**Two-wheeled hand trolley for one household gas cylinder**

**Who needs it and why**
- Gas depots, caterers and site crews move full LPG cylinders by rolling them on their foot rings. That hurts backs and damages valves.
- One person should load, secure, move and park a cylinder alone.
- We plan 2,000 trolleys a year.

**What it carries**
- One upright steel cylinder: 300 to 320 mm diameter, about 710 mm high, foot ring 280 mm across, up to 32 kg full.
- Rated load 100 kg, because it will be borrowed for other goods. No lasting bend at 1.5 times that.

**Handling**
- The cylinder is walked on by hand, over a step of 20 mm at most.
- With a foot against the trolley, 100 N in all at the grips starts the tilt of a full cylinder.
- The loaded trolley balances at 45° of tilt or less.
- It crosses a 30 mm threshold with a horizontal pull of 400 N at most.
- Parked, its grips lie between 800 and 1,150 mm above the floor.
- It parks upright by itself.

**Securing the cylinder**
- A full cylinder stays on if the trolley falls on its face.
- It is secured and released by hand, without tools or loose parts, across the whole diameter range.

**Limits**
- Passes a 750 mm doorway.
- Weighs 25 kg at most empty, so one person can lift it into a van.
- Each grip takes a 300 N pull without lasting bend.

**Environment**
- Kept outdoors all year: rain, mud, gravel and kerbs.

# The design

**What the brief asks of the structure**

The cylinder weighs 32 × 9.81 = 314 N and the rated load 981 N. With about 20 kg of trolley, each wheel carries 120 × 9.81 / 2 = 590 N. I take three times that, 1,800 N, for a drop off a kerb. Laid on its back, the trolley carries the rated load on its back supports, about 670 N on the upper one.

**Getting the balance point under the user's hands**

1. **Wheels beside the cylinder, not behind it.** The tilt at balance depends on how far the cylinder's centre lies ahead of the axle. A straight axle that clears a 310 mm cylinder by 8 mm lies 179 mm behind its centre. The shell's mid-height is 164 mm above the axle, so it balances at atan(179/164) = 47.5°, over the limit. I bow the axle backward round the cylinder instead. The wheel centres then lie 131 mm behind the cylinder's centre, and balance comes at atan(131/164) = 39°.

2. **340 mm pneumatic wheels.** A full trolley weighs about 510 N. A wheel of 170 mm radius needs 0.69 of that, 350 N, to climb 30 mm. A 250 mm wheel needs 0.86, about 435 N, and fails. I choose a 3.50-7 tyre, 340 × 88 mm, whose air also softens gravel and kerbs.

**A low step that still carries 100 kg**

3. **Folded toe plate, 4 mm S235.** Three 18 mm lips stiffen the plate and set the step. The foot ring loads it between gussets 376 mm apart: 1.5 × 981 / 2 N × 99 mm = 73 Nm. Over 230 mm of 4 mm sheet (613 mm³) that is 119 MPa, half of yield, before the front lip helps. A flat plate on the floor would give a lower step, but would lose the lips' stiffness.

4. **A heel without a lip.** The foot ring reaches 114 mm behind the uprights' middle, so the plate runs back to 120 mm. A lip there would lie 170.7 mm from the axle, beyond the 170 mm tyre, and scrape when tilted. The bare heel passes 13 mm above the floor.

**One frame for pull, chain and wheels**

5. **Channel uprights with tube handles.** Tubes running down to the plate would save two joints, but every bracket and cradle would need fitting to a round face. Channels of 60 × 20 × 3 mm in S355 give flat faces. Gussets 150 mm long and 88 mm high tie them to the plate.

6. **Handles 248 mm deep in the channels.** The 32 × 2 mm tubes lean back 5°. Over that depth they cross the channel's 54 mm inside space, so they can be welded to the rear flange at the top, the front flange at the foot, and the web between. A 300 N pull 460 mm above the uprights gives 138 Nm / 1,331 mm³ = 104 MPa, against 355. A 25 mm crossbar ties the handles together, 56 mm above a 710 mm cylinder.

7. **Two cradles of 30 × 4 mm flat bar.** They centre the leaning cylinder. Their inner radius is 160 mm, to suit the largest one.

8. **Axle, brackets and stubs.** The axle is the handles' tube, bent on the same 64 mm die. At the brackets a kerb knock gives 1,800 N × 63 mm / 1,331 mm³ = 85 MPa. Turned stubs, plugged and welded into its ends, carry the wheels. Their 20 mm journals in S235 see 1,800 N × 34 mm / 785 mm³ = 78 MPa, against 235; the notch at the square shoulder is still to be added to that sum.

**Holding the cylinder on**

9. **A chain with a snap hook.** A webbing strap would pull tighter, but it frays with grit and ages in the sun. The chain's lugs stand 483 mm above the floor, well above the cylinder's centre. The chain is captive at one end and the hook at the other, each in a screwed-shut quick link. The hook takes any link, so the chain shortens in 25 mm steps.

**Wheels that keep their bearings free**

10. **Two sealed 6004-2RS bearings per wheel.** The axle nut clamps the inner rings through a spacer 44.3 ± 0.1 mm long. The hub's shoulders are 44 ± 0.15 mm apart, so even at worst the spacer is 0.05 mm longer and the balls escape the nut's force.

**Making it at 2,000 a year**

- Toe plate and uprights: laser cut and folded. This asks for inside radii of one thickness and lips long enough for the die.
- Gussets, lugs and axle brackets: laser cut and tumbled.
- Handles and axle: mandrel bent at two diameters' radius. Cradles: flat bar bent the easy way.
- Crossbar: sawn, with coped ends and a vent.
- Stubs, hubs and spacers: turned. Bearing seats are bored after the rims are welded on.
- Rim halves: 8,000 a year justify one set of press dies. Walls open outward so that they draw; the inner halves are then drilled for the air valve.
- Grips: moulded in EPDM round a core pin.
- Frame and wheel weldments: powder coated, threads and seats masked.
- Bought: tyres, tubes, bearings, chain, quick links, snap hook and fasteners.

**Order of assembly**

1. Weld the plate's corners, then the uprights and gussets.
2. Weld the crossbar between the handles, and the handles into the uprights.
3. Weld brackets and stubs to the axle in a jig that keeps both stubs in line. Add the cradles to the frame, then this, then the lugs.
4. Weld two rim halves to each hub and bore its seats. Coat all weldments.
5. Press in the inner bearing, insert the spacer, and press the outer bearing up to it by both rings. Fit tube and tyre.
6. Fit wheels, collars, washers and nuts; push on the grips.
7. Close the hook and the chain into their quick links on the bench, then bolt these between the lugs.

**Check against the brief**

| Target | Verdict |
|---|---|
| Cylinders 300 to 320 mm | Met by the frame: 326 mm between the handle tubes. A 320 mm cylinder uses most of the chain's slack; to be tried |
| 100 kg, and 1.5 times | To be tested; 119 MPa of 235 in the plate by hand sum. The cradles' bending under 1.5 times the load, laid back, must still be worked out |
| Step 20 mm | Met, 18 mm |
| Tilt pull 100 N | Met by calculation: 32 × 9.81 × 0.131 / 0.81 = 51 N for the cylinder, about 66 N with the frame |
| Balance 45° | To be tested: 39° with the mass at mid-height, but liquid gas sits lower and may bring a 320 mm cylinder to 44° |
| 30 mm threshold, 400 N | To be tested: 350 N at the axle by calculation, but the hands pull higher up and must also keep the frame from turning |
| Grips 800 to 1,150 mm | Met, about 935 to 1,010 mm |
| Parks upright | Met: the cylinder's centre lies 131 mm ahead of the axle and 166 mm behind the front of the plate, which stands on its lips. Empty, the trolley still weighs forward, by (66 − 51) N × 0.81 m = 12 Nm |
| Full cylinder held in a fall | To be tested; about 200 N static in each end of the chain, which pulls up to about 50° inward when shortened; the hook is rated at 120 kg, and the lugs need a pull test |
| Secured by hand, no loose parts | Met up to 310 mm; at 320 mm the chain is tight to hook and is to be tried |
| Doorway 750 mm | Met, 644 mm over the axle nuts |
| 25 kg | Met by estimate, 19.8 kg; to be weighed |
| 300 N per grip | To be tested, above all on one grip alone, which twists uprights and crossbar |
| Outdoors | To be tested; coated steel and sealed bearings |
| 2,000 a year | Suits these processes; not costed |

**Weak spots, some still open**

- The chain hangs slack, so the cylinder can shift before it is held. This stays open until the fall test; if the cylinder slips out, the chain needs a tensioner.
- Tyres clear the uprights by only 10 mm.
- Spacer and hub lengths must both be inspected, or the nut may load the balls.
- The wheels are made in-house. A catalogue wheel might cost less; this is not costed.
- Rim strength in a kerb knock needs a trial before the press dies are ordered; if the 2 mm halves bend, they need thicker sheet.

design.py (build123d, millimetres) builds the pieces and their assembly, and ends with product, the parts list, where each made piece names the folder of its shop programs. Its other words: bodies: what moves as one, the first standing still; joins: how the copies of a body hold; joints: a tree, each at 0 in the pose drawn; holds_by: the pair that keeps a setting, or hand, or load; rolls: how it runs on the floor; rocks: how it rocks; order: each copy with the way it comes from, and how far; show: about six seconds of the product at work; along: threaded on before the wire is fixed; in_place: wound, tied or threaded where it sits; carries: the load of its use; yearly: how many are made in a year; spec: the ratings, loads, sizes and flows of such a product; tolerances: datums, sizes and fits that matter, by piece.

FILE: design.py
"""Hand truck for one LPG cylinder. The toe plate points to -y; y = 0 is the middle of the uprights."""
from math import acos, asin, atan2, cos, degrees, pi, radians, sin, tan

from build123d import *


SIDES = (-1, 1)  # left, right
STANDING = (Align.CENTER, Align.CENTER, Align.MIN)
SHEET = 4  # toe plate, gussets, lugs and axle brackets

# Toe plate: it stands on three folded lips, whose corners are welded
PLATE_W, PLATE_FRONT, PLATE_BACK = 412, -192, 46
PLATE_H, PLATE_BEND = 18, SHEET  # the shortest lip and the least radius that the brake folds
PLATE_EDGE = PLATE_BEND + SHEET
DECK_X, DECK_FRONT = PLATE_W / 2 - PLATE_EDGE, PLATE_FRONT + PLATE_EDGE  # where the bends begin
FRONT_LIP_X, CORNER_RELIEF, CORNER_GAP = PLATE_W / 2 - 1.5, 2, 0.5  # filled by the corner's weld
HEEL_W, HEEL_BACK = 130, 120  # carries the back of the foot ring; without a lip it clears the floor when tilted

# Uprights: channels that open toward the cylinder
UPRIGHT_X, UPRIGHT_TOP = 198, 515  # outer face, top edge
WEB, FLANGE, UPRIGHT_T, UPRIGHT_BEND = 60, 20, 3, 3
UPRIGHT_L = UPRIGHT_TOP - PLATE_H
GUSSET_X, GUSSET_L, GUSSET_H, GUSSET_LAND = 188, 150, 88, 4

# Handles, crossbar and grips
TUBE_D, TUBE_WALL, HANDLE_R = 32, 2, 64
LEAN, SPLAY, HANDLE_BEND = 5, 13, 73
HANDLE_LEG, HANDLE_ARM, HANDLE_INSERT = 633, 162, 248
HANDLE_X = UPRIGHT_X - UPRIGHT_T - TUBE_D / 2
CROSSBAR_D, CROSSBAR_WALL, CROSSBAR_AT, COPE_DEPTH = 25, 1.5, 531, 6
CROSSBAR_L = 2 * (HANDLE_X - TUBE_D / 2 + COPE_DEPTH)
VENT_D = 3  # lets the air out of crossbar and axle while welding
GRIP_L, GRIP_D, GRIP_FLARE, GRIP_BORE, GRIP_END = 155, 38, 42, 29.5, 5  # the bore is stretched 8% over the tube
GRIP_CUFF, GRIP_KNOB, GRIP_TAPER, GRIP_LEAD = 6, 11, 8, 2
GRIP_RIBS, GRIP_PITCH, GRIP_GROOVE, PANEL_ANGLE, PANEL_DEPTH = 11, 9, 1, 100, 0.3
FLUTES, FLUTE_STEP, FLUTE_R, FLUTE_DEPTH = 4, 16, 1, 0.4

# Load: a 15 kg LPG cylinder
CYLINDER_D, CYLINDER_Y, CYLINDER_TURN = 310, -26, -8
BUNG_TOP, VALVE_H = 603, 62

# Cradles of flat bar, for cylinders up to 320 mm
CRADLE_W, CRADLE_T, CRADLE_HEIGHTS = 30, 4, (120, 430)
CRADLE_R, CRADLE_KNEE, CRADLE_ANGLE, CRADLE_END = 162, 12, 55, 190  # on the centre line
CRADLE_DEPTH = CYLINDER_Y + CYLINDER_D / 2 - WEB / 2
CRADLE_SLANT = (CRADLE_DEPTH - (CRADLE_R + CRADLE_KNEE) * (1 - cos(radians(CRADLE_ANGLE)))) / sin(radians(CRADLE_ANGLE))
CRADLE_FOOT = CRADLE_END - (CRADLE_R + CRADLE_KNEE) * sin(radians(CRADLE_ANGLE)) - CRADLE_SLANT * cos(radians(CRADLE_ANGLE))

# Wheels: z runs outward from the wheel's middle plane
WHEEL_X, TYRE_R, TYRE_W, TREAD_PITCHES = 253, 170, 88, 40
RIM_R, RIM_T, RIM_BEND = 100, 2, 3
BEAD_R, BEAD_Z = 89, 30  # 7 inch bead seat for a 3.50-7 tyre
TYRE_INSIDE = (BEAD_Z - 8, 4, 9)  # half width between the beads, sidewall, crown
WELL_R, WELL_Z, WELL_FLOOR, RIM_LIP = 70, 9, 68, 5
CONE_ANGLE = 28  # from well to bead seat: the cone carries the tyre's side thrust
SEAT_Z = WELL_Z + (BEAD_R - WELL_R) * tan(radians(CONE_ANGLE))
BOSS_R, BOSS_Z, BOSS_FOOT = 31, 7, 50
AIR_VALVE_D, AIR_VALVE_L, AIR_HOLE = 11, 34, 11.5  # TR13 stem on the inner side
AIR_VALVE_AT = Pos(WELL_R, 0, WELL_Z) * Rot(0, -CONE_ANGLE, 0) * Pos(11, 0, -2)
HUB_D, HUB_L, HUB_BORE, CHAMFER = 48, 68, 38, 0.5
RIM_HOLE = HUB_D + 0.4
BEARING_BORE, BEARING_D, BEARING_W, BEARING_RACE = 20, 42, 12, 27  # 6004-2RS, greased, a rubber lip seal on each face; the largest that the hub takes
HUB_SEAT = BEARING_D - 0.02  # N7 press fit on the outer rings, bored once the rim is welded on
SHOULDER_Z, BEARING_PROUD = HUB_L / 2 - BEARING_W, 0.3  # the outer bearing is pressed by both rings up to the spacer
SPACER_L = 2 * SHOULDER_Z + BEARING_PROUD  # longer than the hub's shoulders are apart: the spacer, never the balls, takes the nut's force
COLLAR_Z = HUB_L / 2 + BEARING_PROUD
SPACER_D, SPACER_BORE, COLLAR_L = 25, 21, 4
SPACER_BELT, SPACER_NECK = HUB_BORE - 2, 8  # the belt keeps the spacer in line while the wheel is off its axle
HUB_WASHER_D, HUB_WASHER_T, CAP_THREAD, CAP_DEPTH = 50, 3, 16.5, 24

# Axle: handle tube, bowed round the cylinder so that the loaded truck balances at 38 degrees of tilt
AXLE_Y, AXLE_END, AXLE_BOW, AXLE_CLEAR = 105, 206, 35, 8
AXLE_APEX = CYLINDER_Y + (CYLINDER_D / 2 + AXLE_CLEAR + TUBE_D / 2) / cos(radians(AXLE_BOW)) - AXLE_Y  # where the slants would meet
AXLE_FOOT = AXLE_END - AXLE_APEX / tan(radians(AXLE_BOW)) - HANDLE_R * tan(radians(AXLE_BOW / 2))
AXLE_SLANT = AXLE_APEX / sin(radians(AXLE_BOW)) - HANDLE_R * (tan(radians(AXLE_BOW / 2)) + tan(radians(AXLE_BOW)))

# Stub axles, held in line by a jig and welded into the axle's ends; their M16 nuts are tightened to 35 Nm
STUB_D, STUB_L, STUB_CHAMFER = TUBE_D - 2 * TUBE_WALL - 0.4, 56, 1
JOURNAL_D = BEARING_BORE - 0.013  # middle of g6: the standing inner rings slide on
JOURNAL_L = HUB_L + COLLAR_L - 1  # short of the washer, so that the nut clamps the inner rings
THREAD_D, THREAD_PITCH, THREAD_ROOT = 16, 2, 13
WASHER_LAND, RELIEF_L, THREAD_L = 3, 3.5, 16.5  # from the journal outward
STUB_TIP = JOURNAL_L + WASHER_LAND + RELIEF_L + THREAD_L

# Axle brackets
BRACKET_ABOVE, BRACKET_NOSE, BRACKET_CORNER, AXLE_HOLE = 60, 28, 20, TUBE_D + 0.4
BRACKET_X = UPRIGHT_X - UPRIGHT_T - UPRIGHT_BEND - SHEET / 2  # on the flange's flat, as near the web as it goes

# Chain lugs: two cheeks at the top of each upright, and an M10 bolt that clamps them on a spacer with 25 Nm
BOLT_Y, BOLT_Z, BOLT_D, BOLT_L, BOLT_HOLE = -48, 483, 10, 35, 10.5
HEAD_FLATS, HEAD_H, WASHER_D, WASHER_T = 16, 6.4, 24, 2
LUG_R, LUG_LAP, LUG_CORNER, LUG_GAP = 18, 26, 8, 12
LUG_PLAY = 0.5  # for the weld jig and the powder coat; the bolt draws both lugs in by what is left
LUG_SPACER_D, LUG_SPACER_BORE, LUG_SPACER_L = 14, 11, LUG_GAP - LUG_PLAY  # slips between the coated lugs
BOLT_GRIP = WASHER_T + 2 * SHEET + LUG_GAP
EAR_L = -WEB / 2 - BOLT_Y
CHAIN_X = UPRIGHT_X - LUG_GAP / 2

# Chain and its fittings (pitches are inside lengths, radii lie on the wire's centre line)
LINKS, LINK_WIRE, LINK_PITCH, LINK_W, CHAIN_SAG = 18, 5, 25, 20, 65
FITTING_WIRE = 6
ANCHOR_PITCH, ANCHOR_W, ANCHOR_SWING = 45, 26.5, 35  # a quick link on each spacer
SLEEVE_FLATS, SLEEVE_L = 9, 17  # screwed shut on the link's rear leg
HOOK_L, EYE_R, CROOK_R, EYELET_D, EYELET_WIRE = 60, 7.5, 12, 8, 3  # DIN 5299 snap hook, captive in the left quick link
GATE_ROOT, GATE_L, GATE_OPEN = 8, 23, 35
HOOK_SPAN = HOOK_L - FITTING_WIRE - EYE_R - CROOK_R
HOOK_PITCH = EYELET_D / 2 + HOOK_SPAN + CROOK_R - FITTING_WIRE / 2
HOOK_FLARE = degrees(asin((CROOK_R - EYE_R) / HOOK_SPAN))
GATE_AT = Rot(0, 0, HOOK_FLARE) * Pos(GATE_ROOT, EYE_R)


def make_toe_plate():
    with BuildSketch() as fold:  # from the deck's top face outward and down
        with Locations((0, -PLATE_EDGE)):
            Circle(PLATE_EDGE)
            Circle(PLATE_BEND, mode=Mode.SUBTRACT)
            Rectangle(PLATE_EDGE, PLATE_EDGE, align=Align.MIN, mode=Mode.INTERSECT)
    with BuildPart() as plate:
        with BuildSketch(Plane.XY.offset(PLATE_H)):
            Polygon((0, DECK_FRONT), (DECK_X, DECK_FRONT), (DECK_X, PLATE_BACK), (HEEL_W / 2, HEEL_BACK), (0, HEEL_BACK), align=None)
        extrude(amount=-SHEET)
        with BuildSketch(Plane((DECK_X, PLATE_BACK, PLATE_H), x_dir=(1, 0, 0), z_dir=(0, -1, 0))):
            add(fold.sketch)
        extrude(amount=PLATE_BACK - DECK_FRONT - CORNER_RELIEF)
        with BuildSketch(Plane((0, DECK_FRONT, PLATE_H), x_dir=(0, -1, 0), z_dir=(-1, 0, 0))):
            add(fold.sketch)
        extrude(amount=-FRONT_LIP_X)
        with BuildSketch():  # the front lip covers the side lips' ends
            with Locations((0, PLATE_FRONT)):
                Rectangle(FRONT_LIP_X, SHEET, align=Align.MIN)
            with Locations((PLATE_W / 2, PLATE_BACK)):
                Rectangle(SHEET, PLATE_BACK - PLATE_FRONT - SHEET - CORNER_GAP, align=Align.MAX)
        extrude(amount=PLATE_H - PLATE_EDGE)
        mirror(about=Plane.YZ)
    return plate.part


def make_upright():
    """The web's outer face lies at x = 0, the flanges point to +x."""
    with BuildPart() as upright:
        with BuildSketch() as section:
            Rectangle(FLANGE, WEB, align=(Align.MIN, Align.CENTER))
            with Locations((UPRIGHT_T, 0)):
                Rectangle(FLANGE, WEB - 2 * UPRIGHT_T, align=(Align.MIN, Align.CENTER), mode=Mode.SUBTRACT)
            fillet(section.vertices().group_by(Axis.X)[1], UPRIGHT_BEND)
            fillet(section.vertices().group_by(Axis.X)[0], UPRIGHT_BEND + UPRIGHT_T)
        extrude(amount=UPRIGHT_L)
    return upright.part


def make_gusset():
    with BuildPart() as gusset:
        with BuildSketch():
            Polygon((0, 0), (0, GUSSET_H), (-GUSSET_LAND, GUSSET_H), (-GUSSET_L, GUSSET_LAND), (-GUSSET_L, 0), align=None)
        extrude(amount=SHEET / 2, both=True)
    return gusset.part


def make_axle_bracket():
    """The axle passes through the origin"""
    root = WEB / 2 - AXLE_Y
    with BuildPart() as bracket:
        with BuildSketch() as outline:
            Polygon((root, -BRACKET_NOSE), (BRACKET_NOSE, -BRACKET_NOSE), (BRACKET_NOSE, BRACKET_NOSE), (root, BRACKET_ABOVE), align=None)
            fillet(outline.vertices().group_by(Axis.X)[-1], BRACKET_CORNER)
            Circle(AXLE_HOLE / 2, mode=Mode.SUBTRACT)
        extrude(amount=SHEET / 2, both=True)
    return bracket.part


def cheek(length, corner=0):
    """A round-nosed tab with its bolt hole at the origin."""
    with BuildPart() as tab:
        with BuildSketch() as outline:
            with BuildLine():
                Polyline((0, -LUG_R), (length, -LUG_R), (length, LUG_R), (0, LUG_R))
                CenterArc((0, 0), LUG_R, 90, 180)
            make_face()
            if corner:
                fillet(outline.vertices().group_by(Axis.X)[-1], corner)
            Circle(BOLT_HOLE / 2, mode=Mode.SUBTRACT)
        extrude(amount=SHEET / 2, both=True)
    return tab.part


def make_outer_lug():
    return cheek(EAR_L + LUG_LAP, LUG_CORNER)


def make_inner_lug():
    return cheek(EAR_L)


def bent(section, start, heading, moves):
    """Stock bent in the XY plane. A move is a straight length, or (angle to the left, radius)."""
    with BuildPart() as piece:
        with BuildLine() as path:
            at, way = Vector(start), Vector(heading)
            for move in moves:
                edge = JernArc(at, way, move[1], move[0]) if isinstance(move, tuple) else Line(at, at + way * move)
                at, way = edge @ 1, edge % 1
        with BuildSketch(Plane(start, x_dir=(0, 0, 1), z_dir=heading)):
            add(section)
        sweep(path=path.wire())
    return piece.part


CRADLE_PATH = ((-CRADLE_END, CRADLE_T / 2, 0), (1, 0, 0),
               [CRADLE_FOOT, (CRADLE_ANGLE, CRADLE_KNEE), CRADLE_SLANT, (-2 * CRADLE_ANGLE, CRADLE_R),
                CRADLE_SLANT, (CRADLE_ANGLE, CRADLE_KNEE), CRADLE_FOOT])
HANDLE_PATH = ((0, 0, 0), (0, 1, 0), [HANDLE_LEG, (-HANDLE_BEND, HANDLE_R), HANDLE_ARM])
AXLE_PATH = ((-AXLE_END, 0, 0), (1, 0, 0),
             [AXLE_FOOT, (AXLE_BOW, HANDLE_R), AXLE_SLANT, (-2 * AXLE_BOW, HANDLE_R), AXLE_SLANT, (AXLE_BOW, HANDLE_R), AXLE_FOOT])
TUBE = Circle(TUBE_D / 2) - Circle(TUBE_D / 2 - TUBE_WALL)


def make_cradle():
    return bent(Rectangle(CRADLE_W, CRADLE_T), *CRADLE_PATH)


def make_handle():
    return bent(TUBE, *HANDLE_PATH)


def make_axle():
    """Its ends lie on the x axis; the vent is under the middle of one slant."""
    with BuildPart() as axle:
        add(bent(TUBE, *AXLE_PATH))
        with Locations(Pos(0, AXLE_APEX) * Rot(0, 0, AXLE_BOW) * Pos(-HANDLE_R * tan(radians(AXLE_BOW)) - AXLE_SLANT / 2, 0, -TUBE_D / 2)):
            Cylinder(VENT_D / 2, TUBE_D / 2, mode=Mode.SUBTRACT)
    return axle.part


def make_crossbar():
    with BuildPart() as bar:
        with BuildSketch(Plane.YZ):
            Circle(CROSSBAR_D / 2)
            Circle(CROSSBAR_D / 2 - CROSSBAR_WALL, mode=Mode.SUBTRACT)
        extrude(amount=CROSSBAR_L / 2, both=True)
        with GridLocations(2 * HANDLE_X, 0, 2, 1):
            Cylinder(TUBE_D / 2, TUBE_D, mode=Mode.SUBTRACT)
        with Locations((0, 0, -CROSSBAR_D / 2)):
            Cylinder(VENT_D / 2, CROSSBAR_D / 2, mode=Mode.SUBTRACT)
    return bar.part


def make_grip():
    """The mouth is at z = 0. Both ends flare; finger ribs above and below, fine flutes on the flanks."""
    r, flare = GRIP_D / 2, GRIP_FLARE / 2
    with BuildPart() as grooves:
        with BuildSketch(Plane.XZ.rotated((0, 0, 90 - PANEL_ANGLE / 2))):
            with Locations((r, GRIP_L / 2)):
                Rectangle(2 * PANEL_DEPTH, (GRIP_RIBS + 0.5) * GRIP_PITCH)  # the ribs lie in a sunk panel
                with GridLocations(0, GRIP_PITCH, 1, GRIP_RIBS):
                    Trapezoid(GRIP_PITCH / 2, 2 * GRIP_GROOVE, 60, rotation=90)
        revolve(revolution_arc=PANEL_ANGLE)
    with BuildPart() as grip:
        with BuildSketch(Plane.XZ) as section:
            Polygon((0, 0), (flare, 0), (flare, GRIP_CUFF), (r, GRIP_CUFF + GRIP_TAPER), (r, GRIP_L - GRIP_KNOB - GRIP_TAPER),
                    (flare, GRIP_L - GRIP_KNOB), (flare, GRIP_L), (0, GRIP_L), align=None)
            fillet(section.vertices().group_by(Axis.X)[-1].sort_by(Axis.Y)[1:], 5)
            fillet(section.vertices().group_by(Axis.Y)[0].sort_by(Axis.X)[-1], 2)
        revolve()
        with BuildSketch():
            Circle(GRIP_BORE / 2)
        extrude(amount=GRIP_L - GRIP_END, mode=Mode.SUBTRACT)
        chamfer(grip.faces().sort_by(Axis.Z)[0].inner_wires()[0].edges(), GRIP_LEAD)
        with PolarLocations(0, 2):
            add(grooves.part, mode=Mode.SUBTRACT)
        with BuildSketch(Plane.XY.offset(GRIP_L / 2)):
            with PolarLocations(0, 2), PolarLocations(r + FLUTE_R - FLUTE_DEPTH, FLUTES, (1 - FLUTES) * FLUTE_STEP / 2, FLUTES * FLUTE_STEP):
                Circle(FLUTE_R)
        extrude(amount=GRIP_RIBS * GRIP_PITCH / 2, both=True, mode=Mode.SUBTRACT)
    return grip.part


def make_stub_axle():
    """The inner bearing stands on the shoulder at z = 0."""
    bar, journal, crest, root = STUB_D / 2, JOURNAL_D / 2, THREAD_D / 2, THREAD_ROOT / 2
    relief = JOURNAL_L + WASHER_LAND
    with BuildPart() as stub:
        with BuildSketch(Plane.XZ):
            Polygon((0, -STUB_L), (bar - STUB_CHAMFER, -STUB_L), (bar, STUB_CHAMFER - STUB_L),
                    (bar, -STUB_CHAMFER), (bar - STUB_CHAMFER, 0), (journal, 0),
                    (journal, JOURNAL_L - STUB_CHAMFER), (journal - STUB_CHAMFER, JOURNAL_L), (crest, JOURNAL_L),
                    (crest, relief), (root, relief), (root, relief + RELIEF_L), (crest, relief + RELIEF_L),
                    (crest, STUB_TIP - crest + root), (root, STUB_TIP), (0, STUB_TIP), align=None)
        revolve()
    return stub.part


def rim_faces():
    """A rim half's two faces as (r, z) wires from the axis outward: the tyre's side, then the side that shows."""
    with BuildLine() as middle:
        corners = [(0, BOSS_Z), (BOSS_R, BOSS_Z), (BOSS_FOOT, 0), (WELL_FLOOR, 0), (WELL_R, WELL_Z), (BEAD_R, SEAT_Z),
                   (BEAD_R + 1, BEAD_Z), (RIM_R, BEAD_Z), (RIM_R, BEAD_Z + RIM_LIP)]
        FilletPolyline(*[(max(r - RIM_T / 2, 0), z + RIM_T / 2) for r, z in corners], radius=RIM_BEND + RIM_T / 2)
    return [middle.wire().offset_2d(RIM_T / 2, side=side, closed=False) for side in (Side.RIGHT, Side.LEFT)]


def make_outer_rim():
    faces = rim_faces()
    with BuildPart() as rim:
        with BuildSketch(Plane.XZ):
            with BuildLine():
                add(faces)
                for end in (0, -1):
                    Line(*[face.vertices().sort_by(Axis.X)[end] for face in faces])
            make_face()
        revolve()
        Hole(RIM_HOLE / 2)
    return rim.part


def make_inner_rim():
    with BuildPart() as rim:
        add(make_outer_rim())
        with Locations(AIR_VALVE_AT):
            Hole(AIR_HOLE / 2)
    return rim.part


def ring(outside, bore, length):
    with BuildPart() as piece:
        with BuildSketch():
            Circle(outside / 2)
            Circle(bore / 2, mode=Mode.SUBTRACT)
        extrude(amount=length)
    return piece.part


def make_hub():
    with BuildPart() as hub:
        Cylinder(HUB_D / 2, HUB_L)
        with Locations(*hub.faces().filter_by(Plane.XY)):
            CounterBoreHole(HUB_BORE / 2, HUB_SEAT / 2, BEARING_W)
        ends = hub.edges().group_by(Axis.Z)
        chamfer(ends[0] + ends[-1], CHAMFER)
    return hub.part


def make_bearing_spacer():
    with BuildPart() as spacer:
        add(ring(SPACER_D, SPACER_BORE, SPACER_L))
        with Locations((0, 0, SPACER_NECK)):
            add(ring(SPACER_BELT, SPACER_BORE, SPACER_L - 2 * SPACER_NECK))
    return spacer.part


def make_axle_collar():
    return ring(SPACER_D, SPACER_BORE, COLLAR_L)


def make_lug_spacer():
    return ring(LUG_SPACER_D, LUG_SPACER_BORE, LUG_SPACER_L)


# Bought parts

def tyre_section(bead, wall, crown):
    """A filled section in (r, z) with that half width at the bead, lying wall inside the flanks and crown under the tread."""
    top = TYRE_R - crown
    shoulder = (top - 12 + wall, 37 - wall)
    with BuildSketch() as section:
        with BuildLine():
            Polyline((BEAD_R, 0), (BEAD_R, bead - 4), (BEAD_R + 4, bead), (RIM_R - 1, bead))
            ThreePointArc((RIM_R - 1, bead), (131, TYRE_W / 2 - wall), shoulder)
            Polyline(shoulder, (top - 7, 30 - wall), (top - 3.5, 21 - wall), (top, 7), (top, 0))
            mirror(about=Plane.XZ)
        make_face()
    return section.sketch


def make_tyre():
    # one pitch of cross grooves, each with the r, z, width, slope and turn of its floor
    floors = ((167, 5, 4, 0, 6), (166, 11, 9, 14, 1), (164, 18, 9, 14, 1.8), (159, 30, 20, 28, 6), (150, 39, 20, 68, 6))
    with BuildPart() as grooves:
        for r, z, width, slope, turn in floors:
            with BuildSketch(Plane.XZ.rotated((0, 0, turn))):
                with Locations(Location((r, z), slope)):
                    Rectangle(8, width, align=(Align.MIN, Align.CENTER))
            revolve(revolution_arc=1.5)
    with BuildPart() as tyre:
        with BuildSketch(Plane.XZ):
            add(tyre_section(BEAD_Z, 0, 0))
            with Locations(*[(r, s * z) for r, z in ((TYRE_R, 7), (TYRE_R - 4, 21.5)) for s in SIDES]):  # grooves all round
                Rectangle(8, 3.5, mode=Mode.SUBTRACT)
            with Locations(*[(r, s * z) for r, z in ((108, 36.5), (136, 43.5)) for s in SIDES]):  # sidewall rings
                Rectangle(1.5, 2.5)
            add(tyre_section(*TYRE_INSIDE), mode=Mode.SUBTRACT)
        revolve()
        with PolarLocations(0, TREAD_PITCHES):
            add([grooves.part, grooves.part.rotate(Axis.X, 180)], mode=Mode.SUBTRACT)
    return tyre.part


def make_inner_tube():
    """Inflated, it fills the tyre and the rim's well"""
    with BuildPart() as tube:
        with BuildSketch(Plane.XZ):
            add(tyre_section(*TYRE_INSIDE))
            Polygon((WELL_R, 2 - WELL_Z), (BEAD_R, 2 - SEAT_Z), (BEAD_R, SEAT_Z - 2), (WELL_R, WELL_Z - 2), align=None)
            offset(amount=-1.2, mode=Mode.SUBTRACT)
        revolve()
        with BuildSketch(Rot(180, 0, 0) * AIR_VALVE_AT):
            Circle(AIR_VALVE_D / 2)
        extrude(amount=AIR_VALVE_L)
    return tube.part


def oval(wire, pitch, width):
    """A closed link along x."""
    with BuildPart() as link:
        with BuildSketch(mode=Mode.PRIVATE) as loop:
            SlotOverall(pitch + wire, width - wire)
        with BuildSketch(Plane.YZ):
            with Locations(((width - wire) / 2, 0)):
                Circle(wire / 2)
        sweep(path=loop.wire())
    return link.part


def make_chain_link():
    return oval(LINK_WIRE, LINK_PITCH, LINK_W)


def make_anchor_link():
    with BuildPart() as link:
        add(oval(FITTING_WIRE, ANCHOR_PITCH, ANCHOR_W))
        with BuildSketch(Plane.YZ):
            with Locations(((ANCHOR_W - FITTING_WIRE) / 2, 0)):
                RegularPolygon(SLEEVE_FLATS / 2, 6, major_radius=False, rotation=30)
        extrude(amount=SLEEVE_L / 2, both=True)
    return link.part

def gate_room():
    """What the gate takes of the hook's outline: round at its pivot, and slanted where it bears on the nose from inside."""
    r = FITTING_WIRE / 2 + 0.1
    with BuildPart() as room:
        with BuildSketch():
            Circle(r)
            Polygon((0, -r), (GATE_L + r, -r), (GATE_L - r, r), (0, r), align=None)
        extrude(amount=r, both=True)
    return room.part


def make_hook():
    """The eyelet lies at the origin, the crook toward +x. Its gate takes any link, which shortens the chain for a smaller cylinder."""
    side = HOOK_SPAN * cos(radians(HOOK_FLARE))
    moves = [GATE_ROOT, (180 - 2 * HOOK_FLARE, EYE_R), side, (180 + 2 * HOOK_FLARE, CROOK_R), side - GATE_ROOT - GATE_L / 2]
    wire = bent(Circle(FITTING_WIRE / 2), GATE_AT.position, -Plane(GATE_AT).x_dir, moves)
    with BuildPart() as hook:
        add(wire)
        Torus((EYELET_D + EYELET_WIRE) / 2, EYELET_WIRE / 2)
        add(GATE_AT * gate_room(), mode=Mode.SUBTRACT)
    return hook.part


def make_hook_gate():
    """A spring inside holds it shut."""
    with BuildPart() as gate:
        Cylinder(FITTING_WIRE / 2, 3 * GATE_L, rotation=(0, 90, 0))
        add(gate_room(), mode=Mode.INTERSECT)
    return gate.part


def hexagon(flats, height):
    with BuildPart() as head:
        Cylinder(flats * 0.58, height, align=STANDING)
        chamfer(head.edges().filter_by(GeomType.CIRCLE), flats * 0.09)
        with BuildSketch():
            RegularPolygon(flats / 2, 6, major_radius=False)
        extrude(amount=height, mode=Mode.INTERSECT)
    return head.part


def make_lug_bolt():
    with BuildPart() as bolt:
        with BuildSketch():
            Circle(BOLT_D / 2)
        extrude(amount=-BOLT_L)
        chamfer(bolt.edges().sort_by(Axis.Z)[0], 0.6)
        add(hexagon(HEAD_FLATS, HEAD_H))
    return bolt.part


def lock_nut(d, flats, body, height, crown, depth):
    with BuildPart() as nut:
        add(hexagon(flats, body))
        Cylinder(flats * 0.47, height, align=STANDING)
        fillet(nut.edges().sort_by(Axis.Z)[-1], crown)
        Cylinder(d / 2, depth, align=STANDING, mode=Mode.SUBTRACT)
    return nut.part


def make_axle_nut():
    return lock_nut(THREAD_D, flats=24, body=13, height=27.5, crown=6, depth=CAP_DEPTH)


def make_lug_nut():
    return lock_nut(BOLT_D, flats=HEAD_FLATS, body=8.4, height=11.4, crown=1, depth=11.4)


def make_gas_cylinder():
    """The full shell with its girth seam, bung, slotted foot ring and windowed guard; it stands on z = 0. Drawn solid"""
    r, wall, seam = CYLINDER_D / 2, 3, 311
    foot_r, guard_r, guard_top = 140, 112, 708
    with BuildSketch() as shell:
        with BuildLine():
            FilletPolyline((0, 36), (60, 36), (r, 68), (r, 572), (30, 596), (0, 596), radius=56)
            mirror(about=Plane.YZ)
        make_face()
    with BuildSketch() as foot:  # rolled in below, and drawn in to the shell above
        Polygon((foot_r - 20, 0), (foot_r, 0), (foot_r, 50), (foot_r - 20, 68), align=None)
        fillet(foot.vertices().group_by(Axis.X)[-1], 8)
        Polygon((0, wall), (foot_r - 2 * wall, wall), (foot_r - 2 * wall, 48), (foot_r - 20, 62), (0, 62), align=None, mode=Mode.SUBTRACT)
    with BuildPart() as cylinder:
        with BuildSketch(Plane.XZ):
            add(foot.sketch)
            with Locations((guard_r - wall / 2, guard_top - 8)):
                Rectangle(wall, 126, align=(Align.CENTER, Align.MAX))
        revolve()
        # openings: bearing from the front, height of the middle, width, height, corner
        foot_slots = [(60 * k - 9, 64, 78, 30, 5) for k in range(6)]
        side_slots = [(-99, 642, 38, 60, 10), (-90, 576, 66, 20, 4)]
        for bearing, z, width, height, corner in [(0, 625, 142, 130, 12), (180, 640, 192, 96, 12), *side_slots, *foot_slots]:
            with BuildSketch(Plane.XZ.rotated((0, 0, bearing))):
                with Locations((0, z)):
                    RectangleRounded(width, height, corner)
            extrude(amount=r, mode=Mode.SUBTRACT)
        with BuildSketch(Plane.XZ):
            add(shell.sketch)
            with Locations((guard_r - 6, guard_top - 8)):  # rolled rim
                Circle(8)
            with Locations((r - 1, seam)):  # joggled lap
                SlotOverall(20, 4, rotation=90)
            with Locations((r - 0.5, seam + 8)):  # girth weld
                Circle(3)
            with Locations((0, BUNG_TOP - 9)):
                RectangleRounded(60, 18, 3)
            split(bisect_by=Plane.YZ)
        revolve()
    return cylinder.part


def make_gas_valve():
    with BuildPart() as valve:
        with BuildSketch(Plane.XZ):
            Polygon((0, 0), (24, 0), (24, 2), (19, 2), (19, 11), (14, 13), (14, 44), (15.5, 45), (15.5, 56), (6, 56), (6, VALVE_H), (0, VALVE_H), align=None)
        revolve()
        outlet = Plane.XZ.shift_origin((0, 0, 30))
        with BuildSketch(outlet):
            Circle(12)
        extrude(amount=30)
        with BuildSketch(outlet.offset(30)):  # sealing cap
            Circle(13.5)
        extrude(amount=12)
        chamfer(valve.edges().sort_by(Axis.Y)[0], 1.5)
        with BuildSketch(outlet.offset(42)):
            Circle(8)
            Circle(4, mode=Mode.SUBTRACT)
        extrude(amount=-1.5, mode=Mode.SUBTRACT)
    return valve.part


def make_handwheel():
    with BuildPart() as wheel:
        with BuildSketch() as outline:
            Circle(32)
            with PolarLocations(35, 8):
                Circle(7, mode=Mode.SUBTRACT)
            fillet(outline.vertices(), 3)
        extrude(amount=15)
        fillet(wheel.edges().group_by(Axis.Z)[-1], 2)
    return wheel.part


# Places
SIDEWAYS = Plane.YZ.location  # a piece's XY plane stands along the truck, its z points to +x


def outward(side, x, y, z):
    """A place on that side whose z axis points away from the truck's middle."""
    return Pos(side * x, y, z) * Rot(0, side * 90, 0)


def on_wheel(z):
    return [outward(side, WHEEL_X + z, AXLE_Y, TYRE_R) for side in SIDES]


def on_bolt(z):
    """Places on both lug bolts, z inward from under the head."""
    return [outward(side, UPRIGHT_X + SHEET + WASHER_T - z, BOLT_Y, BOLT_Z) * Rot(180, 0, 0) for side in SIDES]


def pair(x, y, z):
    return [Pos(side * x, y, z) * SIDEWAYS for side in SIDES]


# The leaning handles are welded along the webs, to the rear flanges at the top and to the front ones at their feet
# Weld beads on the frame are left undrawn
HANDLE_Y = WEB / 2 - UPRIGHT_T - TUBE_D / 2 / cos(radians(LEAN))
HANDLE_FEET = Pos(0, HANDLE_Y, UPRIGHT_TOP) * Rot(-LEAN, 0, 0) * Pos(0, 0, -HANDLE_INSERT)
HANDLES = [HANDLE_FEET * Pos(side * HANDLE_X, 0, 0) * Rot(0, 0, -side * SPLAY) * SIDEWAYS for side in SIDES]
ON_ARM = Pos(HANDLE_R, HANDLE_LEG) * Rot(0, 0, -HANDLE_BEND) * Pos(-HANDLE_R, HANDLE_ARM + GRIP_END - GRIP_L) * Rot(-90, 0, 90)
ON_PLATE = Pos(0, CYLINDER_Y, PLATE_H) * Rot(0, 0, CYLINDER_TURN)
ANCHORS = [place * Rot(0, 0, -90 - ANCHOR_SWING) * Pos((ANCHOR_PITCH - LUG_SPACER_D) / 2, 0) for place in pair(CHAIN_X, BOLT_Y, BOLT_Z)]
CHAIN_END = (ANCHORS[1] * Pos(ANCHOR_PITCH / 2, 0)).position + (2.5, -2.5, 2.5)  # the chain bears on the quick link's front


def chain_points():
    """Where link bears on link, from the right anchor to the hook's crook, and then the hook on the left anchor:
    straight to the cylinder, round its front, sagging in a parabola."""
    end = Vector(CHAIN_END.X, CHAIN_END.Y - CYLINDER_Y)
    radius = CYLINDER_D / 2 + LINK_W / 2 + 1.5
    wrap = degrees(atan2(end.X, -end.Y) - acos(radius / end.length))
    with BuildLine() as plan:
        arc = CenterArc((0, 0), radius, wrap - 90, -2 * wrap)
        Line(end, arc @ 0)
        Line(arc @ 1, (-end.X, end.Y))
    spots = sorted((plan.wire() @ (k / LINKS) for k in range(LINKS + 1)), key=lambda p: -p.X)
    curve = Spline([p + (0, CYLINDER_Y, CHAIN_END.Z - CHAIN_SAG * (1 - (2 * k / LINKS - 1) ** 2)) for k, p in enumerate(spots)])
    return [curve @ (k * LINK_PITCH / (LINKS * LINK_PITCH + HOOK_PITCH)) for k in range(LINKS + 1)] + [curve @ 1]


KNUCKLES = chain_points()
ROLLS = [90 * (k + 1) + 45 * sin(pi * k / LINKS) for k in range(LINKS + 1)]  # flat in the anchors, aslant on the cylinder
*LINK_PLACES, LAST_PLACE = [Plane((a + b) / 2, x_dir=b - a, z_dir=(b - a).cross(Vector(0, 0, 1))).location * Rot(roll, 0, 0)
                            for a, b, roll in zip(KNUCKLES, KNUCKLES[1:], ROLLS)]
HOOK_AT = LAST_PLACE * Pos((HOOK_PITCH - EYELET_D) / 2, 0) * Rot(0, 180, 0)

if __name__ == "__main__":
    def copies(piece, places):
        return [place * piece for place in places]

    bearings = on_wheel(-HUB_L / 2) + on_wheel(COLLAR_Z - BEARING_W)
    assembly = Compound(children=[
        make_toe_plate(),  # Toe plate-1
        *copies(make_upright(), [Pos(s * UPRIGHT_X, 0, PLATE_H) * Rot(0, 0, 90 + s * 90) for s in SIDES]),  # Upright
        *copies(make_gusset(), pair(GUSSET_X, -WEB / 2, PLATE_H)),  # Gusset
        *copies(make_cradle(), [Pos(0, WEB / 2, z) for z in CRADLE_HEIGHTS]),  # Cradle
        *copies(make_axle_bracket(), pair(BRACKET_X, AXLE_Y, TYRE_R)),  # Axle bracket
        Pos(0, AXLE_Y, TYRE_R) * make_axle(),  # Axle-1
        *copies(make_stub_axle(), on_wheel(-HUB_L / 2)),  # Stub axle
        *copies(make_outer_lug(), pair(UPRIGHT_X + SHEET / 2, BOLT_Y, BOLT_Z)),  # Outer lug
        *copies(make_inner_lug(), pair(UPRIGHT_X - LUG_GAP - SHEET / 2, BOLT_Y, BOLT_Z)),  # Inner lug
        *copies(make_handle(), HANDLES),  # Handle
        HANDLE_FEET * Pos(0, 0, CROSSBAR_AT) * make_crossbar(),  # Crossbar-1
        *copies(make_grip(), [place * ON_ARM for place in HANDLES]),  # Grip
        *copies(make_hub(), on_wheel(0)),  # Hub
        *copies(make_outer_rim(), on_wheel(0)),  # Outer rim
        *copies(make_inner_rim(), [place * Rot(180, 0, 0) for place in on_wheel(0)]),  # Inner rim
        *copies(make_tyre(), on_wheel(0)),  # Tyre
        *copies(make_inner_tube(), on_wheel(0)),  # Inner tube
        *copies(ring(BEARING_D, BEARING_RACE, BEARING_W), bearings),  # Bearing outer ring
        *copies(ring(BEARING_RACE, BEARING_BORE, BEARING_W), bearings),  # Bearing inner ring
        *copies(make_bearing_spacer(), on_wheel(-SHOULDER_Z)),  # Bearing spacer
        *copies(make_axle_collar(), on_wheel(COLLAR_Z)),  # Axle collar
        *copies(ring(HUB_WASHER_D, THREAD_D + 1, HUB_WASHER_T), on_wheel(COLLAR_Z + COLLAR_L)),  # Axle washer
        *copies(make_axle_nut(), on_wheel(COLLAR_Z + COLLAR_L + HUB_WASHER_T)),  # Axle nut
        *copies(make_lug_bolt(), [place * Rot(180, 0, 0) for place in on_bolt(0)]),  # Lug bolt
        *copies(ring(WASHER_D, BOLT_HOLE, WASHER_T), on_bolt(0)),  # Lug washer
        *copies(make_lug_spacer(), on_bolt(WASHER_T + SHEET + LUG_PLAY / 2)),  # Lug spacer
        *copies(make_lug_nut(), on_bolt(BOLT_GRIP)),  # Lug nut
        *copies(make_anchor_link(), ANCHORS),  # Anchor link
        *copies(make_chain_link(), LINK_PLACES),  # Chain link
        HOOK_AT * make_hook(),  # Hook-1
        HOOK_AT * GATE_AT * make_hook_gate(),  # Hook gate-1
        ON_PLATE * make_gas_cylinder(),  # Gas cylinder-1
        ON_PLATE * Pos(0, 0, BUNG_TOP) * make_gas_valve(),  # Gas valve-1
        ON_PLATE * Pos(0, 0, BUNG_TOP + VALVE_H) * make_handwheel(),  # Handwheel-1
    ])


def made(name, finish, material="mild steel S235"):
    return {"folder": name.lower().replace(" ", "_"), "material": material, "finish": finish}


def both(name):
    return [f"{name}-1", f"{name}-2"]


def put(names, way, travel):
    return {"put": names, "from": list(way), "travel": travel}


def bearing(n):
    return [f"Bearing outer ring-{n}", f"Bearing inner ring-{n}"]


def joins_of_side(n):
    """MIG fillet welds on the frame and hub, spot welds between the rim halves, and the seats of grip, tyre and bearings."""
    on_upright = [f"{name}-{n}" for name in ("Gusset", "Axle bracket", "Outer lug", "Inner lug", "Handle")]
    welds = [*[(f"Upright-{n}", other) for other in ("Toe plate-1", *both("Cradle"), *on_upright)],
             (f"Gusset-{n}", "Toe plate-1"), ("Axle-1", f"Axle bracket-{n}"), ("Axle-1", f"Stub axle-{n}"), ("Crossbar-1", f"Handle-{n}"),
             (f"Outer rim-{n}", f"Inner rim-{n}"), (f"Outer rim-{n}", f"Hub-{n}"), (f"Inner rim-{n}", f"Hub-{n}")]
    pressed = [(f"Grip-{n}", f"Handle-{n}"), (f"Tyre-{n}", f"Outer rim-{n}"), (f"Tyre-{n}", f"Inner rim-{n}"),
               *[(f"Bearing outer ring-{k}", f"Hub-{n}") for k in (n, n + 2)]]
    return [[*two, "weld"] for two in welds] + [[*two, "press"] for two in pressed]


def steps_of_wheel(n, side):
    # Tyre and empty tube are levered over the flange by way of the rim's well, then inflated
    outside, inside = (side, 0, 0), (-side, 0, 0)
    return [{"group": f"wheel {n}", "steps": [
                {"put": [f"Outer rim-{n}"]}, put([f"Inner rim-{n}"], inside, 60), put([f"Hub-{n}"], outside, 90),
                put(bearing(n), inside, 40), put([f"Bearing spacer-{n}"], outside, 80), put(bearing(n + 2), outside, 40),
                put([f"Inner tube-{n}"], outside, 100), put([f"Tyre-{n}"], outside, 100)]},
            put([f"@wheel {n}"], outside, 140),
            *[put([f"{name}-{n}"], outside, 50) for name in ("Axle collar", "Axle washer", "Axle nut")]]


def knuckle(name, on, at, axis):
    """Linked rings, which swing freely once the chain is out of the hook."""
    return {"name": name, "type": "hinge", "on": on, "moves": name, "at": at, "axis": axis, "slack": True,
            "after": {joint: angle for joint, angle in UNHOOKED.items() if joint != name}}


UP, BACK, FRONT, RIGHT, LEFT = (0, 0, 1), (0, 1, 0), (0, -1, 0), (1, 0, 0), (-1, 0, 0)
WHEELS = {1: "left wheel", 2: "right wheel"}
UNHOOKED = {f"link {k}": 6 for k in (2, 3, 10)}
BLUE, RED, ZINC = "#0a55c8 paint", "#dc2010 paint", "zinc steel"
FLAKE = "zinc flake steel"  # silver, to ISO 10683, 480 hours of salt spray
LOAD = {"bought": "LPG cylinder 15 kg with valve"}  # no part of the truck but its load, with the valve shut
product = {
    "name": "Gas cylinder hand truck",
    "yearly": 2000,
    "pieces": {
        **{name: made(name, BLUE) for name in ("Toe plate", "Gusset", "Stub axle", "Outer lug", "Inner lug", "Crossbar", "Hub")},
        # The cold-forming grades: S355MC strip and E355 tube
        **{name: made(name, BLUE, "structural steel S355") for name in ("Upright", "Cradle", "Axle bracket", "Axle", "Handle")},
        "Lug spacer": made("Lug spacer", ZINC, "structural steel S355"),
        **{name: made(name, BLUE, "steel DC01") for name in ("Outer rim", "Inner rim")},
        **{name: made(name, ZINC) for name in ("Bearing spacer", "Axle collar")},
        "Grip": made("Grip", "black rubber", "rubber EPDM"),
        "Tyre": {"bought": "pneumatic tyre 3.50-7, 340 x 88, 4 ply, 2 bar", "material": "rubber NR", "finish": "black rubber", "grams": 1100},
        "Inner tube": {"bought": "inner tube 3.50-7 with TR13 valve", "material": "rubber", "finish": "black rubber", "grams": 220},
        "Bearing outer ring": {"bought": "BEARING 6004-2RS", "material": "steel"},
        "Bearing inner ring": {"bought": "BEARING 6004-2RS", "material": "steel"},
        "Axle washer": {"bought": "large washer ISO 7093 M16", "material": "steel", "finish": ZINC},
        "Axle nut": {"bought": "self-locking cap nut DIN 986 M16", "material": "steel", "finish": ZINC,
                     "threads": [{"male": False, "d": THREAD_D, "pitch": THREAD_PITCH, "from": [0, 0, 0], "to": [0, 0, CAP_THREAD]}]},
        "Lug bolt": {"bought": "ISO4017 M10x35", "finish": FLAKE},
        "Lug washer": {"bought": "washer BS 4320 form C M10", "material": "steel", "finish": ZINC},
        "Lug nut": {"bought": "ISO7040 M10", "finish": FLAKE},
        "Anchor link": {"bought": "quick link 6 mm for chain, 400 kg", "material": "steel", "finish": ZINC},
        **{name: {"bought": "snap hook with eyelet DIN 5299 6 x 60, 120 kg", "material": "steel", "finish": ZINC} for name in ("Hook", "Hook gate")},
        "Chain link": {"bought": "welded link chain 5 x 25", "material": "steel", "finish": ZINC},
        "Gas cylinder": {**LOAD, "material": "steel", "finish": RED, "grams": 31500},
        "Gas valve": {**LOAD, "material": "brass", "finish": "brass", "grams": 450},
        "Handwheel": {**LOAD, "material": "aluminium", "finish": RED, "grams": 50},
    },
    "bodies": {
        "frame": ["Toe plate-1"],
        **{body: [f"{name}-{n}" for name in ("Hub", "Outer rim", "Inner rim", "Tyre", "Inner tube", "Bearing outer ring")]
           + [f"Bearing outer ring-{n + 2}"] for n, body in WHEELS.items()},
        **{f"link {k}": [f"Chain link-{k}"] for k in range(1, LINKS + 1)},
        "left anchor": ["Anchor link-1"],
        "right anchor": ["Anchor link-2"],
        "hook": ["Hook-1"],
        "gate": ["Hook gate-1"],
    },
    "joins": [*joins_of_side(1), *joins_of_side(2), ["Gas cylinder-1", "Toe plate-1", "rests"]],
    "joints": [
        *[{"name": body, "type": "hinge", "on": "frame", "moves": body, "at": place.position, "axis": RIGHT}
          for body, place in zip(WHEELS.values(), on_wheel(0))],
        *[knuckle(name, "frame", (side * CHAIN_X, BOLT_Y, BOLT_Z), RIGHT) for name, side in zip(("left anchor", "right anchor"), SIDES)],
        knuckle("link 1", "right anchor", KNUCKLES[0], BACK),
        *[knuckle(f"link {k + 1}", f"link {k}", KNUCKLES[k], UP) for k in range(1, LINKS)],
        knuckle("hook", "left anchor", HOOK_AT.position, Plane(HOOK_AT).z_dir),
        {"name": "gate", "type": "hinge", "on": "hook", "moves": "gate", "at": (HOOK_AT * GATE_AT).position, "axis": -Plane(HOOK_AT).z_dir,
         "range": [0, GATE_OPEN], "holds_by": ["Hook-1", "Hook gate-1"]},
    ],
    "rolls": {"along": FRONT, "wheels": [[body, f"Tyre-{n}"] for n, body in WHEELS.items()]},
    # The frame tilts about the axle, from its toe plate until it lies on its back, and balances near 38 degrees.
    "rocks": {"axis": RIGHT, "centre": (0, AXLE_Y, TYRE_R), "range": [-90, 0]},
    "order": [
        {"put": ["Toe plate-1"]}, put(both("Upright"), UP, 60), put(both("Gusset"), FRONT, 180),
        {"group": "handles", "steps": [{"put": ["Crossbar-1"]}, put(["Handle-1"], LEFT, 40), put(["Handle-2"], RIGHT, 40)]},
        put(["@handles"], Plane(HANDLE_FEET).z_dir, 300),
        put(both("Cradle"), BACK, 60),
        {"group": "axle", "steps": [{"put": ["Axle-1"]}, put(["Axle bracket-1"], LEFT, 60), put(["Axle bracket-2"], RIGHT, 60),
                                    put(["Stub axle-1"], LEFT, 60), put(["Stub axle-2"], RIGHT, 60)]},
        put(["@axle"], BACK, 120),
        put(both("Inner lug"), FRONT, 60), put(both("Outer lug"), FRONT, 60),
        *steps_of_wheel(1, -1), *steps_of_wheel(2, 1),
        *[put([name], Plane(place * ON_ARM).z_dir, 180) for name, place in zip(both("Grip"), HANDLES)],
        # The left quick link is led through the hook's closed eyelet and screwed shut with a spanner on the bench
        {"group": "left anchor", "steps": [{"put": ["Hook-1", "Hook gate-1"]}, {"put": ["Anchor link-1"], "in_place": "opened"},
                                           put(["Lug spacer-1"], LEFT, 30)]},
        {"group": "right anchor", "steps": [{"put": ["Anchor link-2"]}, put(["Lug spacer-2"], RIGHT, 30)]},
        put(["@left anchor"], FRONT, 60), put(["@right anchor"], FRONT, 60),
        *[put([f"Lug {name}-{n}"], (way * side, 0, 0), 50) for n, side in enumerate(SIDES, 1)
          for name, way in (("washer", 1), ("bolt", 1), ("nut", -1))],
        put(["Gas cylinder-1", "Gas valve-1", "Handwheel-1"], FRONT, 400),
        # The chain comes as one welded length. Its first link goes into the right quick link, which is screwed shut
        # with a spanner before it is bolted in; its last link is snapped into the hook, round the loaded cylinder
        *[{"put": [f"Chain link-{k}"], "in_place": "threaded"} for k in range(1, LINKS + 1)],
    ],
    "show": [
        {"move": {"rock": -38}, "seconds": 1}, {"move": {"roll": 600}, "seconds": 1.6}, {"move": {"rock": 0}, "seconds": 1},
        {"move": {"left anchor": -15, "right anchor": -15, "gate": GATE_OPEN}, "seconds": 0.5},
        {"move": {"link 1": 1, "link 2": -4.5, "link 10": 5.5, "hook": -17}, "seconds": 0.4},
        {"move": {"link 2": -7, "link 10": 13.5, "hook": -11}, "seconds": 0.4},
        {"move": {f"link {k}": 6 for k in range(2, LINKS + 1)}, "seconds": 1},
        {"move": {"gate": 0, "hook": 0, "left anchor": 0}, "seconds": 0.3},
    ],
    "carries": [{"on": ["Toe plate-1"], "newtons": 1000}],
    "tolerances": {  # from shoulder to shoulder in the hub, its N7 seats, and the spacer's length
        "Hub": {"datums": [(HUB_BORE / 2 + 1, 0, -SHOULDER_Z)],
                "features": [{"at": (HUB_BORE / 2 + 1, 0, SHOULDER_Z), "place": 0.15},
                             *[{"at": (HUB_SEAT / 2, 0, side * (SHOULDER_Z + BEARING_W / 2)), "size": "JS7"} for side in SIDES]]},
        "Bearing spacer": {"datums": [(SPACER_D / 2 - 1, 0, 0)], "features": [{"at": (SPACER_D / 2 - 1, 0, SPACER_L), "place": 0.1}]},
    },
    "spec": {"size": [644, 475, 1010], "loads": [
        *[{"on": name, "newtons": 300, "way": BACK} for name in both("Grip")],  # a hand's full pull
        *[{"on": name, "newtons": share, "way": BACK} for name, share in zip(both("Cradle"), (330, 670))],  # 100 kg, laid back
    ]},
}
